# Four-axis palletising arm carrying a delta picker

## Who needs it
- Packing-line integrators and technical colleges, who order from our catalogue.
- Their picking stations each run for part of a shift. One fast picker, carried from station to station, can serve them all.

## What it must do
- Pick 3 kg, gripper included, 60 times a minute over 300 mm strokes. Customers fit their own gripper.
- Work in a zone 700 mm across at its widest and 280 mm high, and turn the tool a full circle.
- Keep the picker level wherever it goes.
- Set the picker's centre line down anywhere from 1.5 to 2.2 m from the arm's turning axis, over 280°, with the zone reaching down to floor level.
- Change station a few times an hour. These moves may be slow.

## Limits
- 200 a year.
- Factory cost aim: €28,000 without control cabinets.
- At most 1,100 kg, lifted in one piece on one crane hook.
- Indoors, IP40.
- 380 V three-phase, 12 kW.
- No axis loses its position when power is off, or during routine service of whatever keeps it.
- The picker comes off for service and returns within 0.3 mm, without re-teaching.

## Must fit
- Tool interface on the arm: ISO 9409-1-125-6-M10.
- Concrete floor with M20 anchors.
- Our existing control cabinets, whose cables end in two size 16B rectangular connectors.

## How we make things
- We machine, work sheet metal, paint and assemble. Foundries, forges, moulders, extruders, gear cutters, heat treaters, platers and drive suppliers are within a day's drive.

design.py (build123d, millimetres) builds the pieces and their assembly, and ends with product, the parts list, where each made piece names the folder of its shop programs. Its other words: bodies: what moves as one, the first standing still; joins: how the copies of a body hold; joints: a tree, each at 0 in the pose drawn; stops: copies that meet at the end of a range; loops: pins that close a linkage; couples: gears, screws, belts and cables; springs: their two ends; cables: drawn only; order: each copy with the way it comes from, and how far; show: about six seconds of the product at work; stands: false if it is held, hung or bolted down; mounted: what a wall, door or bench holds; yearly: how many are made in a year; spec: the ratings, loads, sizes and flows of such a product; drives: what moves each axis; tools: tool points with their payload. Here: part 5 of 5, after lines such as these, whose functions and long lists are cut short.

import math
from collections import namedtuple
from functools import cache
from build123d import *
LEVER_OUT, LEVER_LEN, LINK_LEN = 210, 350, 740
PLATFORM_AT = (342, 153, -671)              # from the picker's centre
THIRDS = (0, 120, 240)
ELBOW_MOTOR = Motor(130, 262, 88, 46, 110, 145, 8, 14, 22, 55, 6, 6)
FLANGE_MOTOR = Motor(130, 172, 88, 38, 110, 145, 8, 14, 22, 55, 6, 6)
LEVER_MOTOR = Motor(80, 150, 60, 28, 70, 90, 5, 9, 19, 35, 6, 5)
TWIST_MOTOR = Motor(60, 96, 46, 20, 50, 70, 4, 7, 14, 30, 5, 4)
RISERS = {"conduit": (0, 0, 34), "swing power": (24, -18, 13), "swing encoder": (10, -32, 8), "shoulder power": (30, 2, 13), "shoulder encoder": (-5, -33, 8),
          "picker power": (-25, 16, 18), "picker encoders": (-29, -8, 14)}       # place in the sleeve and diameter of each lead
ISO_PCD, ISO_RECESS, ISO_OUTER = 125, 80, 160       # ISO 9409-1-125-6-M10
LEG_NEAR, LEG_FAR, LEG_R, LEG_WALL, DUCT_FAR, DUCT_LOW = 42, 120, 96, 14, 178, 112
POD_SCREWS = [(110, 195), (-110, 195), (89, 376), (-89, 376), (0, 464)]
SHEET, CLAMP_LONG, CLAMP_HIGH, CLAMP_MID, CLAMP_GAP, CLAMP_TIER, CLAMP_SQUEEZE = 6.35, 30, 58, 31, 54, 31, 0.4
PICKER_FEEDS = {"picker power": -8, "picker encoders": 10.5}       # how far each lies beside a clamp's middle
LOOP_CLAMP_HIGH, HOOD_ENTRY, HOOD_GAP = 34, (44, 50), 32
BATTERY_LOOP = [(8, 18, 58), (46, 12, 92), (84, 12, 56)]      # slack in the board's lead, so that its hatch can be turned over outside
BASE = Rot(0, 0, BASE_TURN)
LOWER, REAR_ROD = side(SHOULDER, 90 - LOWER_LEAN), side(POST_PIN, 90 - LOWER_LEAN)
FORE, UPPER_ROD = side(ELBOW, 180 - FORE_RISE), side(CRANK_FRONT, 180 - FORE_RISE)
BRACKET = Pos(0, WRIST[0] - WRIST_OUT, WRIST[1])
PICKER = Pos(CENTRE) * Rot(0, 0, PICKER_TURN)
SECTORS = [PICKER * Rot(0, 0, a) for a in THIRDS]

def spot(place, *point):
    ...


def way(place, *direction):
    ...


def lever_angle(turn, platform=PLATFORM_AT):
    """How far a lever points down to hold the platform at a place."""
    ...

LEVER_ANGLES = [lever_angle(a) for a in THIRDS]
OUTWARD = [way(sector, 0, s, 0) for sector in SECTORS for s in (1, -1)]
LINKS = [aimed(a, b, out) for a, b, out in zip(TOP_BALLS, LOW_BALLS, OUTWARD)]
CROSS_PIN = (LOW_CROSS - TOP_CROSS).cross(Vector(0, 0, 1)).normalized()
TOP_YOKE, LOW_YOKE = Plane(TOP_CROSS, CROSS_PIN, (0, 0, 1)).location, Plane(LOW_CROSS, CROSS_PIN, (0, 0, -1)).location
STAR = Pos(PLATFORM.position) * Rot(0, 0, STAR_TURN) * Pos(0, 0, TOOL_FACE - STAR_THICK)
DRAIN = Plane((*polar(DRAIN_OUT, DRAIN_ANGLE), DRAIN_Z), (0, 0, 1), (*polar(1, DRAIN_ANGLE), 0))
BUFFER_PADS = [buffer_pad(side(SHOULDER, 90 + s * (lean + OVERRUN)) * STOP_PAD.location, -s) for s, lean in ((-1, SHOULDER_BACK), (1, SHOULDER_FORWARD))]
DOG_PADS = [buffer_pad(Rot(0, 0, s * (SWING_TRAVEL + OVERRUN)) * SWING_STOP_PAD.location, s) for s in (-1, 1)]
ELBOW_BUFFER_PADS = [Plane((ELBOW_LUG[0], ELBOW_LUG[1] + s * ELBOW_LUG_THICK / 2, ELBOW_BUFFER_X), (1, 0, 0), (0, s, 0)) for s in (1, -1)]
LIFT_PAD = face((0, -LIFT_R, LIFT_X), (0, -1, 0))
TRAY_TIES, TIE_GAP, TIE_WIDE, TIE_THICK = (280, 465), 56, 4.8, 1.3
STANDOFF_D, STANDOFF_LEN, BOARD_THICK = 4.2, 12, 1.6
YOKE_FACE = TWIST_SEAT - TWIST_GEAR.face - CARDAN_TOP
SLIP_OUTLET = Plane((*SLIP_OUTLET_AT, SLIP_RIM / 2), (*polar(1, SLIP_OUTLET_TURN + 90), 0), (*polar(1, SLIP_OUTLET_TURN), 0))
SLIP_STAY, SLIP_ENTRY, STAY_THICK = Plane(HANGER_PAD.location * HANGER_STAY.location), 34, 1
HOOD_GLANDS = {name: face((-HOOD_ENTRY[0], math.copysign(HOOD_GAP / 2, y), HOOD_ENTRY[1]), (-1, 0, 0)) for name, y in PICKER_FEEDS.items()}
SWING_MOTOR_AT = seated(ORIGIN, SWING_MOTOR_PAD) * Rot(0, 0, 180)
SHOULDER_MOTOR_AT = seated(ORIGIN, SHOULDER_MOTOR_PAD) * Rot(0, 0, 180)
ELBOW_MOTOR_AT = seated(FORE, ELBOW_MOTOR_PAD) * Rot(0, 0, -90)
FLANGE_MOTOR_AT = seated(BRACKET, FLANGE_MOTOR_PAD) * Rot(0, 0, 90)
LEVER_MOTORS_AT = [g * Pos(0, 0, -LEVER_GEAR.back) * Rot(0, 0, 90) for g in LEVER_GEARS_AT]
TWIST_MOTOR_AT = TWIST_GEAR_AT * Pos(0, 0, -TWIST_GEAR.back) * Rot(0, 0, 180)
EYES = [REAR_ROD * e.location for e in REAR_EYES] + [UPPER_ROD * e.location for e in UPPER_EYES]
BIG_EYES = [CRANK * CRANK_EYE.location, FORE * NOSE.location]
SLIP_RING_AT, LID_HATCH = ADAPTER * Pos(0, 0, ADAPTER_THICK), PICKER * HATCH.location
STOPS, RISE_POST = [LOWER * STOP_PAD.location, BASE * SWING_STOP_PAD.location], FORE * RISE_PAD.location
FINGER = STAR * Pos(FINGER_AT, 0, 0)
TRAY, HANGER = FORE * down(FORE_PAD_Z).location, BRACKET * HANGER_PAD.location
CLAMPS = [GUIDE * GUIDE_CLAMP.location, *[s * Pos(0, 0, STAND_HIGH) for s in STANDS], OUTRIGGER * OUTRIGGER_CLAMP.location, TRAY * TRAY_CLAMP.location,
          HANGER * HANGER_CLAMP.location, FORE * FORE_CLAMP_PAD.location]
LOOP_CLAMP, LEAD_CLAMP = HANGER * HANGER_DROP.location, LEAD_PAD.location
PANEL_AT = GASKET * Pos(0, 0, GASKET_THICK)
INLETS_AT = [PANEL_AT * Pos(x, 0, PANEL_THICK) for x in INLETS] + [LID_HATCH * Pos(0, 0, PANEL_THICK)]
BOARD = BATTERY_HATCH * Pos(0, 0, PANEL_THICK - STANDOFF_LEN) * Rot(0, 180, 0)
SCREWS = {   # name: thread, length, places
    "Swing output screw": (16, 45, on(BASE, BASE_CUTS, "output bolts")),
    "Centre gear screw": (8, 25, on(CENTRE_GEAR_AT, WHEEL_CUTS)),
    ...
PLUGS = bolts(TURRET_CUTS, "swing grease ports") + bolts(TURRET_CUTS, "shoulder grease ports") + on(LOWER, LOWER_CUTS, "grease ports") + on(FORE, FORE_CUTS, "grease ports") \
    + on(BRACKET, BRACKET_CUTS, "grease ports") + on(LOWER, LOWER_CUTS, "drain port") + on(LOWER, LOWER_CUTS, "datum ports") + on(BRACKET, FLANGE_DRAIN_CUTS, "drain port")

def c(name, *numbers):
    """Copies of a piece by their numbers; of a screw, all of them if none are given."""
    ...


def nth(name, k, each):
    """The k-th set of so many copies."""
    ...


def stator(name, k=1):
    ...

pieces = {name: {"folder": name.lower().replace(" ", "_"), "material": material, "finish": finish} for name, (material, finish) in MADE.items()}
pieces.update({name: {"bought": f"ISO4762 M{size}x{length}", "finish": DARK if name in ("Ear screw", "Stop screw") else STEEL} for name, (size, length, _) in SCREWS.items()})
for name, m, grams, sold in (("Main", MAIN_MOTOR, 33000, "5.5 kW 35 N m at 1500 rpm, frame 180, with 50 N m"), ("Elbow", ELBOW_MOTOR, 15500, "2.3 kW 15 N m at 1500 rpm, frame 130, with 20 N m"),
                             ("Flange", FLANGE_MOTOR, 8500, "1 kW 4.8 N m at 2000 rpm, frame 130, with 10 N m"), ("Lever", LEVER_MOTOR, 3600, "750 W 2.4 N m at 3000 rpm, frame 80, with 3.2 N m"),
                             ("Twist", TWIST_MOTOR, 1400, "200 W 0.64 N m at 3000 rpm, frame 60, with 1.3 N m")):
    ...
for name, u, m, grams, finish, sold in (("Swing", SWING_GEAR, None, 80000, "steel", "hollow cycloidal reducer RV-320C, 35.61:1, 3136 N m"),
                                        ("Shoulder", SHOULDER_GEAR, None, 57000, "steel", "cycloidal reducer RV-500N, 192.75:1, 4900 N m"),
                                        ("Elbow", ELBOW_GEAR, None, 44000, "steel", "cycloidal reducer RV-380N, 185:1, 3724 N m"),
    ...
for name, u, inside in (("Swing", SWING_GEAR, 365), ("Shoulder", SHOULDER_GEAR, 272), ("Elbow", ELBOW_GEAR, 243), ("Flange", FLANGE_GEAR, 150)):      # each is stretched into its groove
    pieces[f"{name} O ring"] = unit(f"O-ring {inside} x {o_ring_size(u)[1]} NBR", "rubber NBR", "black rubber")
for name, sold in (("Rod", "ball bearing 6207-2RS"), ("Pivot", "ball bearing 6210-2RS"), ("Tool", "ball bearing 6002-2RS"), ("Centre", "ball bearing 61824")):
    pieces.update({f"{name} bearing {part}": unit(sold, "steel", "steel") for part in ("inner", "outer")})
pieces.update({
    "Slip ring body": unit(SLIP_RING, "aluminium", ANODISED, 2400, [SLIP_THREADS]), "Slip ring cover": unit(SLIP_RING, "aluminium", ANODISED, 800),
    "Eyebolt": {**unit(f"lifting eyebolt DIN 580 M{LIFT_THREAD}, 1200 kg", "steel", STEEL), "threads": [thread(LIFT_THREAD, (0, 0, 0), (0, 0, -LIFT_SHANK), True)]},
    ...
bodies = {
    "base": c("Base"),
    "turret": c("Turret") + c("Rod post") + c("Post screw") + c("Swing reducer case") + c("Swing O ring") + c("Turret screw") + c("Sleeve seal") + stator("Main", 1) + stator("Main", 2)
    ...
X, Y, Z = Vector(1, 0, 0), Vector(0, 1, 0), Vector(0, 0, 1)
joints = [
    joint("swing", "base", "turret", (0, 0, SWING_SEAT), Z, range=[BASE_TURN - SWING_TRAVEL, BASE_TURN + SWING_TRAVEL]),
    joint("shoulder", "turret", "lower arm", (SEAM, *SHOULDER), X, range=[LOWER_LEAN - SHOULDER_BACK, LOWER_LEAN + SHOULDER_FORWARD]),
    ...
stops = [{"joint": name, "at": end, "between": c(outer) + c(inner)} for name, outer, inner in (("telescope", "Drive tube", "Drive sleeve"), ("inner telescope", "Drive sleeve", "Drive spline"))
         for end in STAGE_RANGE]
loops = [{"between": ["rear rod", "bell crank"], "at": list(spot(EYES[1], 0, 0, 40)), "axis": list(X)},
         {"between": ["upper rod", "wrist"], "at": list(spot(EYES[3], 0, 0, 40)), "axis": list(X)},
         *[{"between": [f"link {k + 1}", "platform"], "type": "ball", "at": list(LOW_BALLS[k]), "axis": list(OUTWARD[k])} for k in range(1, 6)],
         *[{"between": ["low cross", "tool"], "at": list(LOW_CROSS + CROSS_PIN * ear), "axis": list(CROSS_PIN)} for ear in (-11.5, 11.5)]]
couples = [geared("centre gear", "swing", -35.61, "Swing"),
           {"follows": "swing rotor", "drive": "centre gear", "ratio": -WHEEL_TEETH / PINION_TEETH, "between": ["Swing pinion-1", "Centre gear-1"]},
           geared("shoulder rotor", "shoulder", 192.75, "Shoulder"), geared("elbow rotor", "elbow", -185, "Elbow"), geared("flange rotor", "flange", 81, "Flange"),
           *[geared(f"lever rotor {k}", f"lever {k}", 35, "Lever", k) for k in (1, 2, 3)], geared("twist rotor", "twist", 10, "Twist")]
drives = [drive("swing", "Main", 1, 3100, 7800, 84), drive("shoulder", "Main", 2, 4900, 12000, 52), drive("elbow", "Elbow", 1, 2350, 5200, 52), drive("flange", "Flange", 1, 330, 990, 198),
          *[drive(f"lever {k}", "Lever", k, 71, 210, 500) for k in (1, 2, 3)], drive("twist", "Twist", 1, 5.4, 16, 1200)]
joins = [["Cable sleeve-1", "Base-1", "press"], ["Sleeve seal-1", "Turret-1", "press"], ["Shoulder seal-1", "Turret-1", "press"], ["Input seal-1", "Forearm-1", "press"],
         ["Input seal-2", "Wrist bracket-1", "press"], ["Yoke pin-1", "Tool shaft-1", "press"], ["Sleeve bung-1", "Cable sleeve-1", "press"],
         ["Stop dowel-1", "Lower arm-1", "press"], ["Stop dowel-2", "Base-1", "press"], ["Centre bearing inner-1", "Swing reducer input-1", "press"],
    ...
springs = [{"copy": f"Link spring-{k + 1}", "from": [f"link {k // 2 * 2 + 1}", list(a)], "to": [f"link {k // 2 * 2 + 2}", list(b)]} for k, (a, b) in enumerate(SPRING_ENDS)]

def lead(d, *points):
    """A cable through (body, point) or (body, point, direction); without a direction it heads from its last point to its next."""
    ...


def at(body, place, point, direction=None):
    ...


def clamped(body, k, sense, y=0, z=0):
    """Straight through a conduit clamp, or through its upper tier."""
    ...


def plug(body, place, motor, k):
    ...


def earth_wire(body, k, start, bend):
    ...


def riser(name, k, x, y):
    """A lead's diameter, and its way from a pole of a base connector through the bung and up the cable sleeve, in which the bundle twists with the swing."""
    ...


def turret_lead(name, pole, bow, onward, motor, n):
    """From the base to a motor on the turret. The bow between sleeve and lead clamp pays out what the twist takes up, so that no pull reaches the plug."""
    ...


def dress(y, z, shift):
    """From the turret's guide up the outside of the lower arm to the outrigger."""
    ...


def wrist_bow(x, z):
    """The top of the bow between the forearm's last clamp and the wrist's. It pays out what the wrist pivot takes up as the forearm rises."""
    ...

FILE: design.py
def picker_feed(name, s):
    """From the base along the arm and through the wrist's loop clamp into the slip ring's standing cover."""
    y = PICKER_FEEDS[name]
    return lead(*riser(name, 1, 9 * s, -16), *dress(y, CLAMP_TIER, Vector(-34 + 8 * s, 12 * s, 34)),
                ("bell crank", (270 + 14 * s, 730, 2290)), ("bell crank", (315 + 16 * s, 380, 2345)), ("forearm", (140 + 8 * s, -170, 2200 + 9 * s)), ("forearm", (-80, -540, 2040 + 10 * s)),
                *clamped("forearm", 7, 1, y, CLAMP_TIER), wrist_bow(-179 + 17 * s, 1995), *clamped("wrist", 6, -1, y, CLAMP_TIER),
                *[at("wrist", LOOP_CLAMP, (x, y, LOOP_CLAMP_HIGH / 2), (1, 0, 0)) for x in (-CLAMP_LONG / 2, CLAMP_LONG / 2)],
                at("wrist", BRACKET * SLIP_STAY.location, (SLIP_ENTRY, y, LOOP_CLAMP_HIGH / 2), (1, 0, 0)))


def picker_tail(name):
    """From the slip ring's turning body to the picker's plug."""
    return lead(RISERS[name][2], at("picker", SLIP_RING_AT * SLIP_OUTLET.location, (math.copysign(HOOD_GAP / 2, PICKER_FEEDS[name]), 0, 0), (0, 0, 1)),
                at("picker", INLETS_AT[2] * HOOD_GLANDS[name].location, (0, 0, 0), (0, 0, -1)))


def socket_lead(x, y):
    return at("picker", INLETS_AT[2], (x, y, -18), (0, 0, -1))


def pod_lead(k, n):
    """From the picker's socket, round the bowl and down a leg to a lever motor: n = 0 power and brake, 1 encoder."""
    sector, z = SECTORS[k], 16 - 16 * n
    round_bowl = {0: [], 1: [(168, 112), (23, 122), (-86, 107)], 2: [(170, 40), (111, -64), (39, -132)]}[k]
    return lead((11, 7)[n], socket_lead((9, 9, -9)[k], (32, -4, 6)[k] - 13 * n), *[at("picker", PICKER, (x, y, 208 - 12 * n)) for x, y in round_bowl],
                at("picker", sector, (150, 82 - 13 * n, 145), (0, 0, -1)), at("picker", sector, (LEVER_OUT - 58, 82 - 13 * n, z + 44), (0, 0, -1)),
                at("picker", sector, (LEVER_OUT - 69, LEG_FAR + 4, z), (-0.2, 1, 0)), at("picker", sector, (LEVER_OUT - 98 + 11 * n, 183 + 45 * n, 7 - 28 * n), (0, 1, -0.1)),
                plug("picker", LEVER_MOTORS_AT[k], LEVER_MOTOR, n))


# The robot works behind a fence. Supply, breakers, drives, brake relays and the two-channel circuit by which stop buttons and gate cut the drives are in the cabinets,
# which are left out. Rails at the base's connectors:
#   380 V three-phase from one servo drive each: swing and shoulder 12 A, 36 A peak, on 4 x 4 mm2, elbow 20 A peak on 4 x 2.5, flange 9 A peak on 4 x 1.5 (connector 1)
#   220 V three-phase from the picker's drives: three levers 13 A peak each, twist 5 A (connector 2), on 13 x 1.5 and 4 x 0.5 mm2 in one 18 cable to the slip ring,
#   across it on 13 power rings, on to the picker's plug, and from its socket on 4 x 1.5 (twist 4 x 0.75) with two pairs to each motor
#   the 16 signal rings, branched to the four motors at the picker's socket: 1-2 brakes in parallel on one relay, 1.7 A; 3-4 thermal protectors in series;
#   5-12 four RS-485 pairs; 13-14 one 5 V and 0 V for the four encoders; 15 battery plus; 16 screen (5 to 16 in the 14 cable)
#   24 V, 5 A from the brake relays to all eight brakes, a pair in each power lead; the windings' thermal protectors return with them
#   5 V, 1.2 A and RS-485 from each drive to its encoder on shielded pairs; 3.6 V, under 1 mA from the battery board to all encoders (connector 2)
#   earth on 4 mm2 from connector 1 to a screw in the base, from the slip ring's entry to one in the wrist hanger, from the picker's socket to one in the picker's lid, and in each power lead to its motor's frame
# The leads that twist in the cable sleeve are torsion-rated robot cables.
cables = [
    turret_lead("swing power", (0, -8, 25), (92, -62, 527), [(-166, -139, 592)], SWING_MOTOR_AT, 0),
    turret_lead("swing encoder", (1, -9, 28), (70, -88, 552), [(-125, -105, 660), (-190, -90, 755)], SWING_MOTOR_AT, 1),
    turret_lead("shoulder power", (0, 8, 25), (88, -36, 516), [(-150, -135, 470), (-292, -273, 372)], SHOULDER_MOTOR_AT, 0),
    turret_lead("shoulder encoder", (1, 0, 28), (58, -88, 492), [(-110, -130, 460), (-220, -230, 425), (-430, -275, 410)], SHOULDER_MOTOR_AT, 1),
    # the loops over the elbow are long enough to lie on the forearm's hub with the tool at the floor
    lead(*riser("conduit", 0, 0, -16), *dress(0, 0, (0, 0, 0)), ("bell crank", (330, 725, 2205)), ("bell crank", (450, 470, 2230)), ("forearm", (170, -110, 2050)),
         ("forearm", (-90, -530, 1970)), *clamped("forearm", 7, 1), wrist_bow(-136, 1998), *clamped("wrist", 6, -1)),
    lead(34, ("forearm", (-104, -640, 1950), (-0.3, 0.6, -0.5)), *clamped("forearm", 5, -1), at("forearm", TRAY, (TRAY_TIES[0] - 15, 0, SHEET + CLAMP_MID), (-1, 0, 0))),
    *[lead(d, at("forearm", TRAY, (TRAY_TIES[0] - 15, y, SHEET + CLAMP_MID), (-1, 0, 0)), plug("forearm", ELBOW_MOTOR_AT, ELBOW_MOTOR, n)) for n, (d, y) in enumerate(((12, -7), (8, 7)))],
    *[lead(d, clamped("wrist", 6, -1, y)[1], at("wrist", BRACKET, (-188 + 20 * n, 50, 70 + 60 * n)), plug("wrist", FLANGE_MOTOR_AT, FLANGE_MOTOR, n)) for n, (d, y) in enumerate(((11, 7), (8, -7)))],
    picker_feed("picker power", -1), picker_feed("picker encoders", 1), *map(picker_tail, PICKER_FEEDS),
    *[pod_lead(k, n) for k in range(3) for n in (0, 1)],
    *[lead(d, socket_lead(-9, 20 + 12 * n), at("picker", PICKER, (135, 76 - 6 * n, 207 + 12 * n)), at("picker", PICKER, (38, 88 - 8 * n, 208 + 38 * n)),
           plug("picker", TWIST_MOTOR_AT, TWIST_MOTOR, n)) for n, d in enumerate((9, 7))],
    lead(4, at("base", BOARD, (16, 20, BOARD_THICK + 7), (0, 0, 1)), *[at("base", BOARD, p) for p in BATTERY_LOOP], at("base", INLETS_AT[1], (9, 28, -18), (0, 0, 1))),
    earth_wire("base", 0, at("base", INLETS_AT[0], (10, 36, -18), (0, 0, -1)), (-40, 88, -8)),
    earth_wire("picker", 1, socket_lead(-9, -32), (-4, 48, 23)),
    earth_wire("wrist", 2, at("wrist", BRACKET * SLIP_STAY.location, (SLIP_ENTRY + 10, -26, 12), (0, -1, 0)), (-4, 85, 8))]


# ---------------------------------------------------------------- order of assembly
def put(names, source=None, travel=150):
    return {"put": names, **({"from": list(source), "travel": travel} if source is not None else {})}


def drive_in(name, first=1, last=None, room=30):
    """Screws that go in side by side, along their own axis."""
    size, length, places = SCREWS[name]
    return put(c(name, *range(first, (last or len(places)) + 1)), way(places[first - 1], 0, 0, 1), length + room)


def built(name, steps, source, travel):
    return [{"group": name, "steps": steps}, put(["@" + name], source, travel)]


def servo(name, k, place, gear, screw, n=1):
    """A motor gets its pinion on the bench, and goes in along its shaft."""
    ahead = way(place, 0, 0, 1)
    return built(f"{name} servo {k}", [put(stator(name, k) + c(f"{name} rotor", k)), *[put([piece], ahead, 120) for piece in gear], drive_in(screw, n, n)], -ahead, 240)


def bearings(kind, size, k, eye):
    """Bearing, spacers and bearing go into an eye from its cap's side."""
    source, ring_pair = way(eye, 0, 0, 1), lambda n: c(f"{kind} bearing inner", n) + c(f"{kind} bearing outer", n)
    return [put(ring_pair(2 * k - 1), source), put(c(f"{size} outer spacer", k), source), put(c(f"{size} inner spacer", k), source), put(ring_pair(2 * k), source)]


def pinned(k):
    source = way(EYES[k - 1], 0, 0, 1)
    return [put(c("Rod pin", k), -source), drive_in("Pin screw", 4 * k - 3, 4 * k), put(c("Small washer", k), source, 60), drive_in("End screw", k, k),
            put(c("Rod cap", k), source, 40), drive_in("Cap screw", 4 * k - 3, 4 * k)]


def plugs(first, last):
    return put(c("Grease plug", *range(first, last + 1)), way(PLUGS[first - 1], 0, 0, 1), 30)


def clamp(k):
    return [put(c("Conduit clamp", k), way(CLAMPS[k - 1], 0, 0, 1), 40), drive_in("Clamp screw", 2 * k - 1, 2 * k)]


def lever_drive(k):
    pod = OUTWARD[2 * k - 2]
    return [put(c("Lever reducer case", k) + c("Lever reducer output", k), -pod, 110), drive_in("Picker case screw", 8 * k - 7, 8 * k),
            *servo("Lever", k, LEVER_MOTORS_AT[k - 1], c("Lever reducer input", k), "Lever draw screw", k), drive_in("Lever motor screw", 4 * k - 3, 4 * k),
            put(c("Lever", k), -pod, 40), drive_in("Lever screw", 12 * k - 11, 12 * k), put(c("Ball stud", 2 * k - 1), pod, 30), put(c("Ball stud", 2 * k), -pod, 30)]


def pod_shells(k):
    pod = OUTWARD[2 * k - 2]
    return [put(c("Pod top", k), pod, 220), put(nth("Pod bush", k, 2), pod, 10), drive_in("Pod fixing screw", 2 * k - 1, 2 * k),
            put(c("Pod bottom", k), -Z, 100), put(nth("Pod screw", k, len(POD_SCREWS)), -Z, 120)]


def stop_block(k):
    source = way(STOPS[k - 1], 0, 0, 1)
    return [put(c("Stop dowel", k), source, 30), put(c("Stop block", k), source, 30), drive_in("Stop screw", 2 * k - 1, 2 * k)]


def link(k):
    along, outward = way(LINKS[k - 1], 0, 0, 1), way(LINKS[k - 1], 1, 0, 0)
    return built(f"link {k}", [put(c("Link tube", k)), put(c("Ball socket", 2 * k - 1), -along, 40), put(c("Ball socket", 2 * k), along, 40),
                               put(nth("Spring anchor", k, 2), -outward, 12), put(nth("Ball cup", k, 2), -outward, 20)], outward, 16)


PANEL_OUT = way(PANEL_AT, 0, 0, 1)
order = [
    put(c("Base")), put(nth("Blanking plug", 1, 4), Z, 20), put(c("Drain plug"), way(BASE, *DRAIN.z_dir), 30), *stop_block(2), put(c("Cable sleeve"), Z, 60), put(c("Carrier O ring"), Z, 200),
    put(c("Swing reducer case") + c("Swing reducer output") + c("Swing reducer input"), Z, 200), drive_in("Swing output screw"),
    put(c("Swing O ring"), Z, 100), put(c("Centre gear"), Z, 80), drive_in("Centre gear screw"), put(c("Centre bearing inner") + c("Centre bearing outer"), Z, 50),
    put(c("Turret"), Z, 200), drive_in("Turret screw", room=400), put(c("Sleeve seal"), Z, 30), plugs(1, 4),
    *servo("Main", 1, SWING_MOTOR_AT, ["Swing pinion-1", "Small washer-5"], "Pinion screw"), drive_in("Main motor screw", 1, 4),
    *built("shoulder reducer", [put(c("Shoulder reducer case") + c("Shoulder reducer output")), put(c("Shoulder O ring"), -X, 30)], X, 70), drive_in("Shoulder case screw"),
    put(c("Shoulder seal"), -X, 30), plugs(5, 7), *[put(c("Main buffer", k + 1), pad.z_dir, 20) for k, pad in enumerate(BUFFER_PADS + DOG_PADS)],
    *built("lower arm", [put(c("Lower arm")), *stop_block(1), plugs(8, 10), plugs(16, 18),
                         *[put(c("Main buffer", k + 5), way(LOWER, *pad.z_dir), 20) for k, pad in enumerate(ELBOW_BUFFER_PADS)]], X, 120), drive_in("Shoulder output screw"),
    *servo("Main", 2, SHOULDER_MOTOR_AT, c("Shoulder reducer input"), "Shoulder draw screw"), drive_in("Main motor screw", 5, 8),
    *built("forearm", [put(c("Forearm")), put(c("Eyebolt"), way(FORE, *LIFT_PAD.z_dir), 40),
                       *built("elbow reducer", [put(c("Elbow reducer case") + c("Elbow reducer output")), put(c("Elbow O ring"), -X, 30)], X, 100),
                       drive_in("Elbow case screw"), put(c("Input seal", 1), -X, 40), plugs(11, 13), *bearings("Pivot", "Large", 2, BIG_EYES[1]), put(c("Nose cap"), X, 30),
                       drive_in("Cap screw", 21, 24)], -X, 90), drive_in("Elbow output screw"),
    *servo("Elbow", 1, ELBOW_MOTOR_AT, c("Elbow reducer input"), "Elbow draw screw"), drive_in("Arm motor screw", 1, 4),
    *built("wrist", [put(c("Wrist bracket")), *built("flange reducer", [put(c("Flange reducer case") + c("Flange reducer output")), put(c("Flange O ring"), Z, 20)], -Z, 50),
                     drive_in("Flange case screw"), put(c("Input seal", 2), Z, 40), *servo("Flange", 1, FLANGE_MOTOR_AT, c("Flange reducer input"), "Flange draw screw"),
                     drive_in("Arm motor screw", 5, 8), plugs(14, 14), plugs(15, 15), put(c("Tool flange"), -Z, 30), drive_in("Flange output screw"), plugs(19, 19),
                     put(c("Dowel"), -Z, 30)], -Y, 160),
    put(c("Wrist shaft"), -X, 240), drive_in("Shaft screw"), put(c("Wrist sleeve"), X, 90), put(c("Large washer", 2), X, 20), drive_in("End screw", 6, 6),
    put(c("Rise stop"), X, 20), drive_in("Rise stop screw"), put(c("Buffer"), way(RISE_POST, 1, 0, 0), 20),
    put(c("Dowel", 2, 3), Z, 20), put(c("Rod post"), Z, 30), drive_in("Post screw"), put(c("Crank stub"), X, 100), drive_in("Stub screw"),
    *built("bell crank", [put(c("Bell crank")), *bearings("Pivot", "Large", 1, BIG_EYES[0])], X, 120),
    put(c("Large washer", 1), X, 30), drive_in("End screw", 5, 5), put(c("Crank cap"), X, 30), drive_in("Cap screw", 17, 20),
    *built("rear rod", [put(c("Rear rod")), *bearings("Rod", "Small", 1, EYES[0]), *bearings("Rod", "Small", 2, EYES[1])], Y, 200), *pinned(1), *pinned(2),
    *built("upper rod", [put(c("Upper rod")), *bearings("Rod", "Small", 3, EYES[2]), *bearings("Rod", "Small", 4, EYES[3])], Z, 150), *pinned(3), *pinned(4),
    put(c("Wrist hanger"), -X, 20), drive_in("Bracket screw", 11, 12), put(c("Slip ring body") + c("Slip ring cover"), -Z, 100), drive_in("Stay screw"),
    put(c("Earth lug", 3), -X, 20), drive_in("Earth screw", 3, 3),
    *built("adapter", [put(c("Adapter plate")), put(c("Centring ring"), Z, 20)], -Z, 30), drive_in("Adapter screw"), drive_in("Slip ring screw"),
    *built("picker", [put(c("Picker frame")), put(c("Twist reducer case") + c("Twist reducer output"), -Z, 40), drive_in("Picker case screw", 25, 28),
                      *servo("Twist", 1, TWIST_MOTOR_AT, c("Twist reducer input"), "Twist draw screw"), drive_in("Twist motor screw"), *lever_drive(1), *lever_drive(2), *lever_drive(3),
                      put(c("Blanking plug", *range(5, 11)), -Z, 10), put(c("Dowel", 6, 7), Z, 20),
                      *built("lid", [put(c("Picker lid")), put(c("Blanking plug", *range(11, 20)), Z, 10), put(c("Dowel", 4, 5), Z, 20),
                                     put(c("Earth lug", 2), -Z, 20), drive_in("Earth screw", 2, 2)], Z, 60), drive_in("Lid screw"),
                      # the motors' leads are drawn up through the opening, and their modules clipped into the socket
                      *built("hatch", [put(c("Lid hatch")), put(c("Inlet", 3), Z, 30), drive_in("Inlet screw", 9, 12)], Z, 30), drive_in("Hatch screw", 1, 4),
                      put(c("Picker plug"), Z, 22), drive_in("Plug screw")], -Z, 80),
    # once the picker hangs, its two short leads are plugged into the slip ring
    drive_in("Ear screw"), *pod_shells(1), *pod_shells(2), *pod_shells(3),
    put(c("Top yoke") + c("Cardan cross", 1, 2) + c("Drive tube") + c("Drive sleeve") + c("Drive spline") + c("Low yoke"), -Z, 60),
    *[{"put": c("Yoke screw", k + 1), "path": [[0, 0, -17], list(2 * (place.position - spot(TOP_YOKE, 0, 0, YOKE_FACE - 8)))]} for k, place in enumerate(SCREWS["Yoke screw"][2])],
    *built("platform", [put(c("Platform")), *[put(c("Tool bearing inner", k) + c("Tool bearing outer", k), Z, 30) for k in (1, 2)], put(c("Bearing cover"), Z, 10), drive_in("Cover screw"),
                        *[put(c("Ball stud", 7 + k), OUTWARD[k], 18) for k in range(6)], put(c("Tool shaft"), -Z, 60), put(c("Lock nut"), Z, 35)], -Z, 50), put(c("Yoke pin"), CROSS_PIN, 32),
    *[step for k in range(1, 7) for step in link(k)],
    *[put(c("Link spring", k + 1), way(LINKS[k // 2 * 2], 0, 1, 0), 20) for k in range(6)],      # each is stretched and hooked in, not slid in
    *built("tool", [put(c("Tool star")), put(c("Finger"), -Z, 20), drive_in("Finger screw"), put(c("Finger pad"), way(FINGER, -1, 0, 0), 16)], -Z, 20), drive_in("Star screw"),
    put(c("Harness guide"), Z, 30), drive_in("Bracket screw", 1, 2), put(c("Conduit stand", 1, 2), X, 30), drive_in("Bracket screw", 3, 6), put(c("Outrigger"), X, 30), drive_in("Bracket screw", 7, 8),
    put(c("Cable tray"), -X, 20), drive_in("Bracket screw", 9, 10), *[step for k in range(1, 8) for step in clamp(k)], {"put": c("Cable tie", 1, 2), "in_place": "tied"},
    put(c("Loop clamp"), -X, 20), drive_in("Loop clamp screw"),
    # the base stands on an open assembly stand, off which the finished robot is hoisted by its eyebolt; the leads are clamped at mid swing
    put(c("Sleeve bung"), -Z, 30), put(c("Lead clamp"), Y, 20), drive_in("Lead clamp screw"),
    put(c("Earth lug"), PANEL_OUT, 40), drive_in("Earth screw", 1, 1), put(c("Panel gasket"), PANEL_OUT, 20),
    *built("panel", [put(c("Connector panel")), put(c("Inlet", 1, 2), PANEL_OUT, 30), drive_in("Inlet screw", 1, 8)], PANEL_OUT, 50), drive_in("Panel screw"),
    *built("battery", [put(c("Battery hatch")), put(nth("Standoff", 1, 4), PANEL_OUT, 20), put(c("Battery board"), -PANEL_OUT, 20), drive_in("Board screw")], PANEL_OUT, 50),
    drive_in("Hatch screw", 5, 8), put(c("Floor cover"), -Z, 20), drive_in("Floor screw")]


def picking(x, y, z):
    """The three levers' travel that takes the platform to a place under the picker."""
    return {f"lever {k + 1}": round(lever_angle(turn, (x, y, z)) - LEVER_ANGLES[k], 1) for k, turn in enumerate(THIRDS)}


AT_PICK = {"swing": -50, "shoulder": 40, "elbow": -25, "flange": -100}
show = [{"move": {**AT_PICK, **picking(0, 0, -700), "twist": 0}, "seconds": 1.6},
        {"move": {**AT_PICK, **picking(-200, 100, -880), "twist": -90}, "seconds": 0.5}, {"move": {**AT_PICK, **picking(0, 0, -620), "twist": 90}, "seconds": 0.4},
        {"move": {**AT_PICK, **picking(200, -120, -880), "twist": 270}, "seconds": 0.5},
        {"move": {"swing": 40, "shoulder": 62, "elbow": -55, "flange": -40, **picking(0, 0, -640), "twist": 270}, "seconds": 1.8},
        {"move": {"swing": 0, "shoulder": 0, "elbow": 0, "flange": 0, "twist": 0, **picking(*PLATFORM_AT)}, "seconds": 1.6}]

product = {
    "name": "Four-axis palletising arm carrying a delta picker", "yearly": 200, "pieces": pieces, "bodies": bodies, "joins": joins, "joints": joints, "stops": stops, "loops": loops,
    "couples": couples, "drives": drives, "springs": springs, "cables": cables, "order": order, "show": show, "stands": False, "mounted": ["Base-1"],
    "tools": [{"on": "Tool star-1", "at": list(STAR.position), "payload_kg": 3}],      # the picker's rating; the arm's load is the picker itself, about 100 kg
    "spec": {"grams": 825000, "volts": 380, "watts": 12000, "ip": 40,
             "loads": [{"on": "Eyebolt-1", "newtons": 9200, "way": list(way(FORE, *LIFT_PAD.z_dir)), "at": list(spot(FORE * LIFT_PAD.location, 0, 0, 57))}],
             "mates": [["Tool flange-1", f"PCD {ISO_PCD}"]]}}
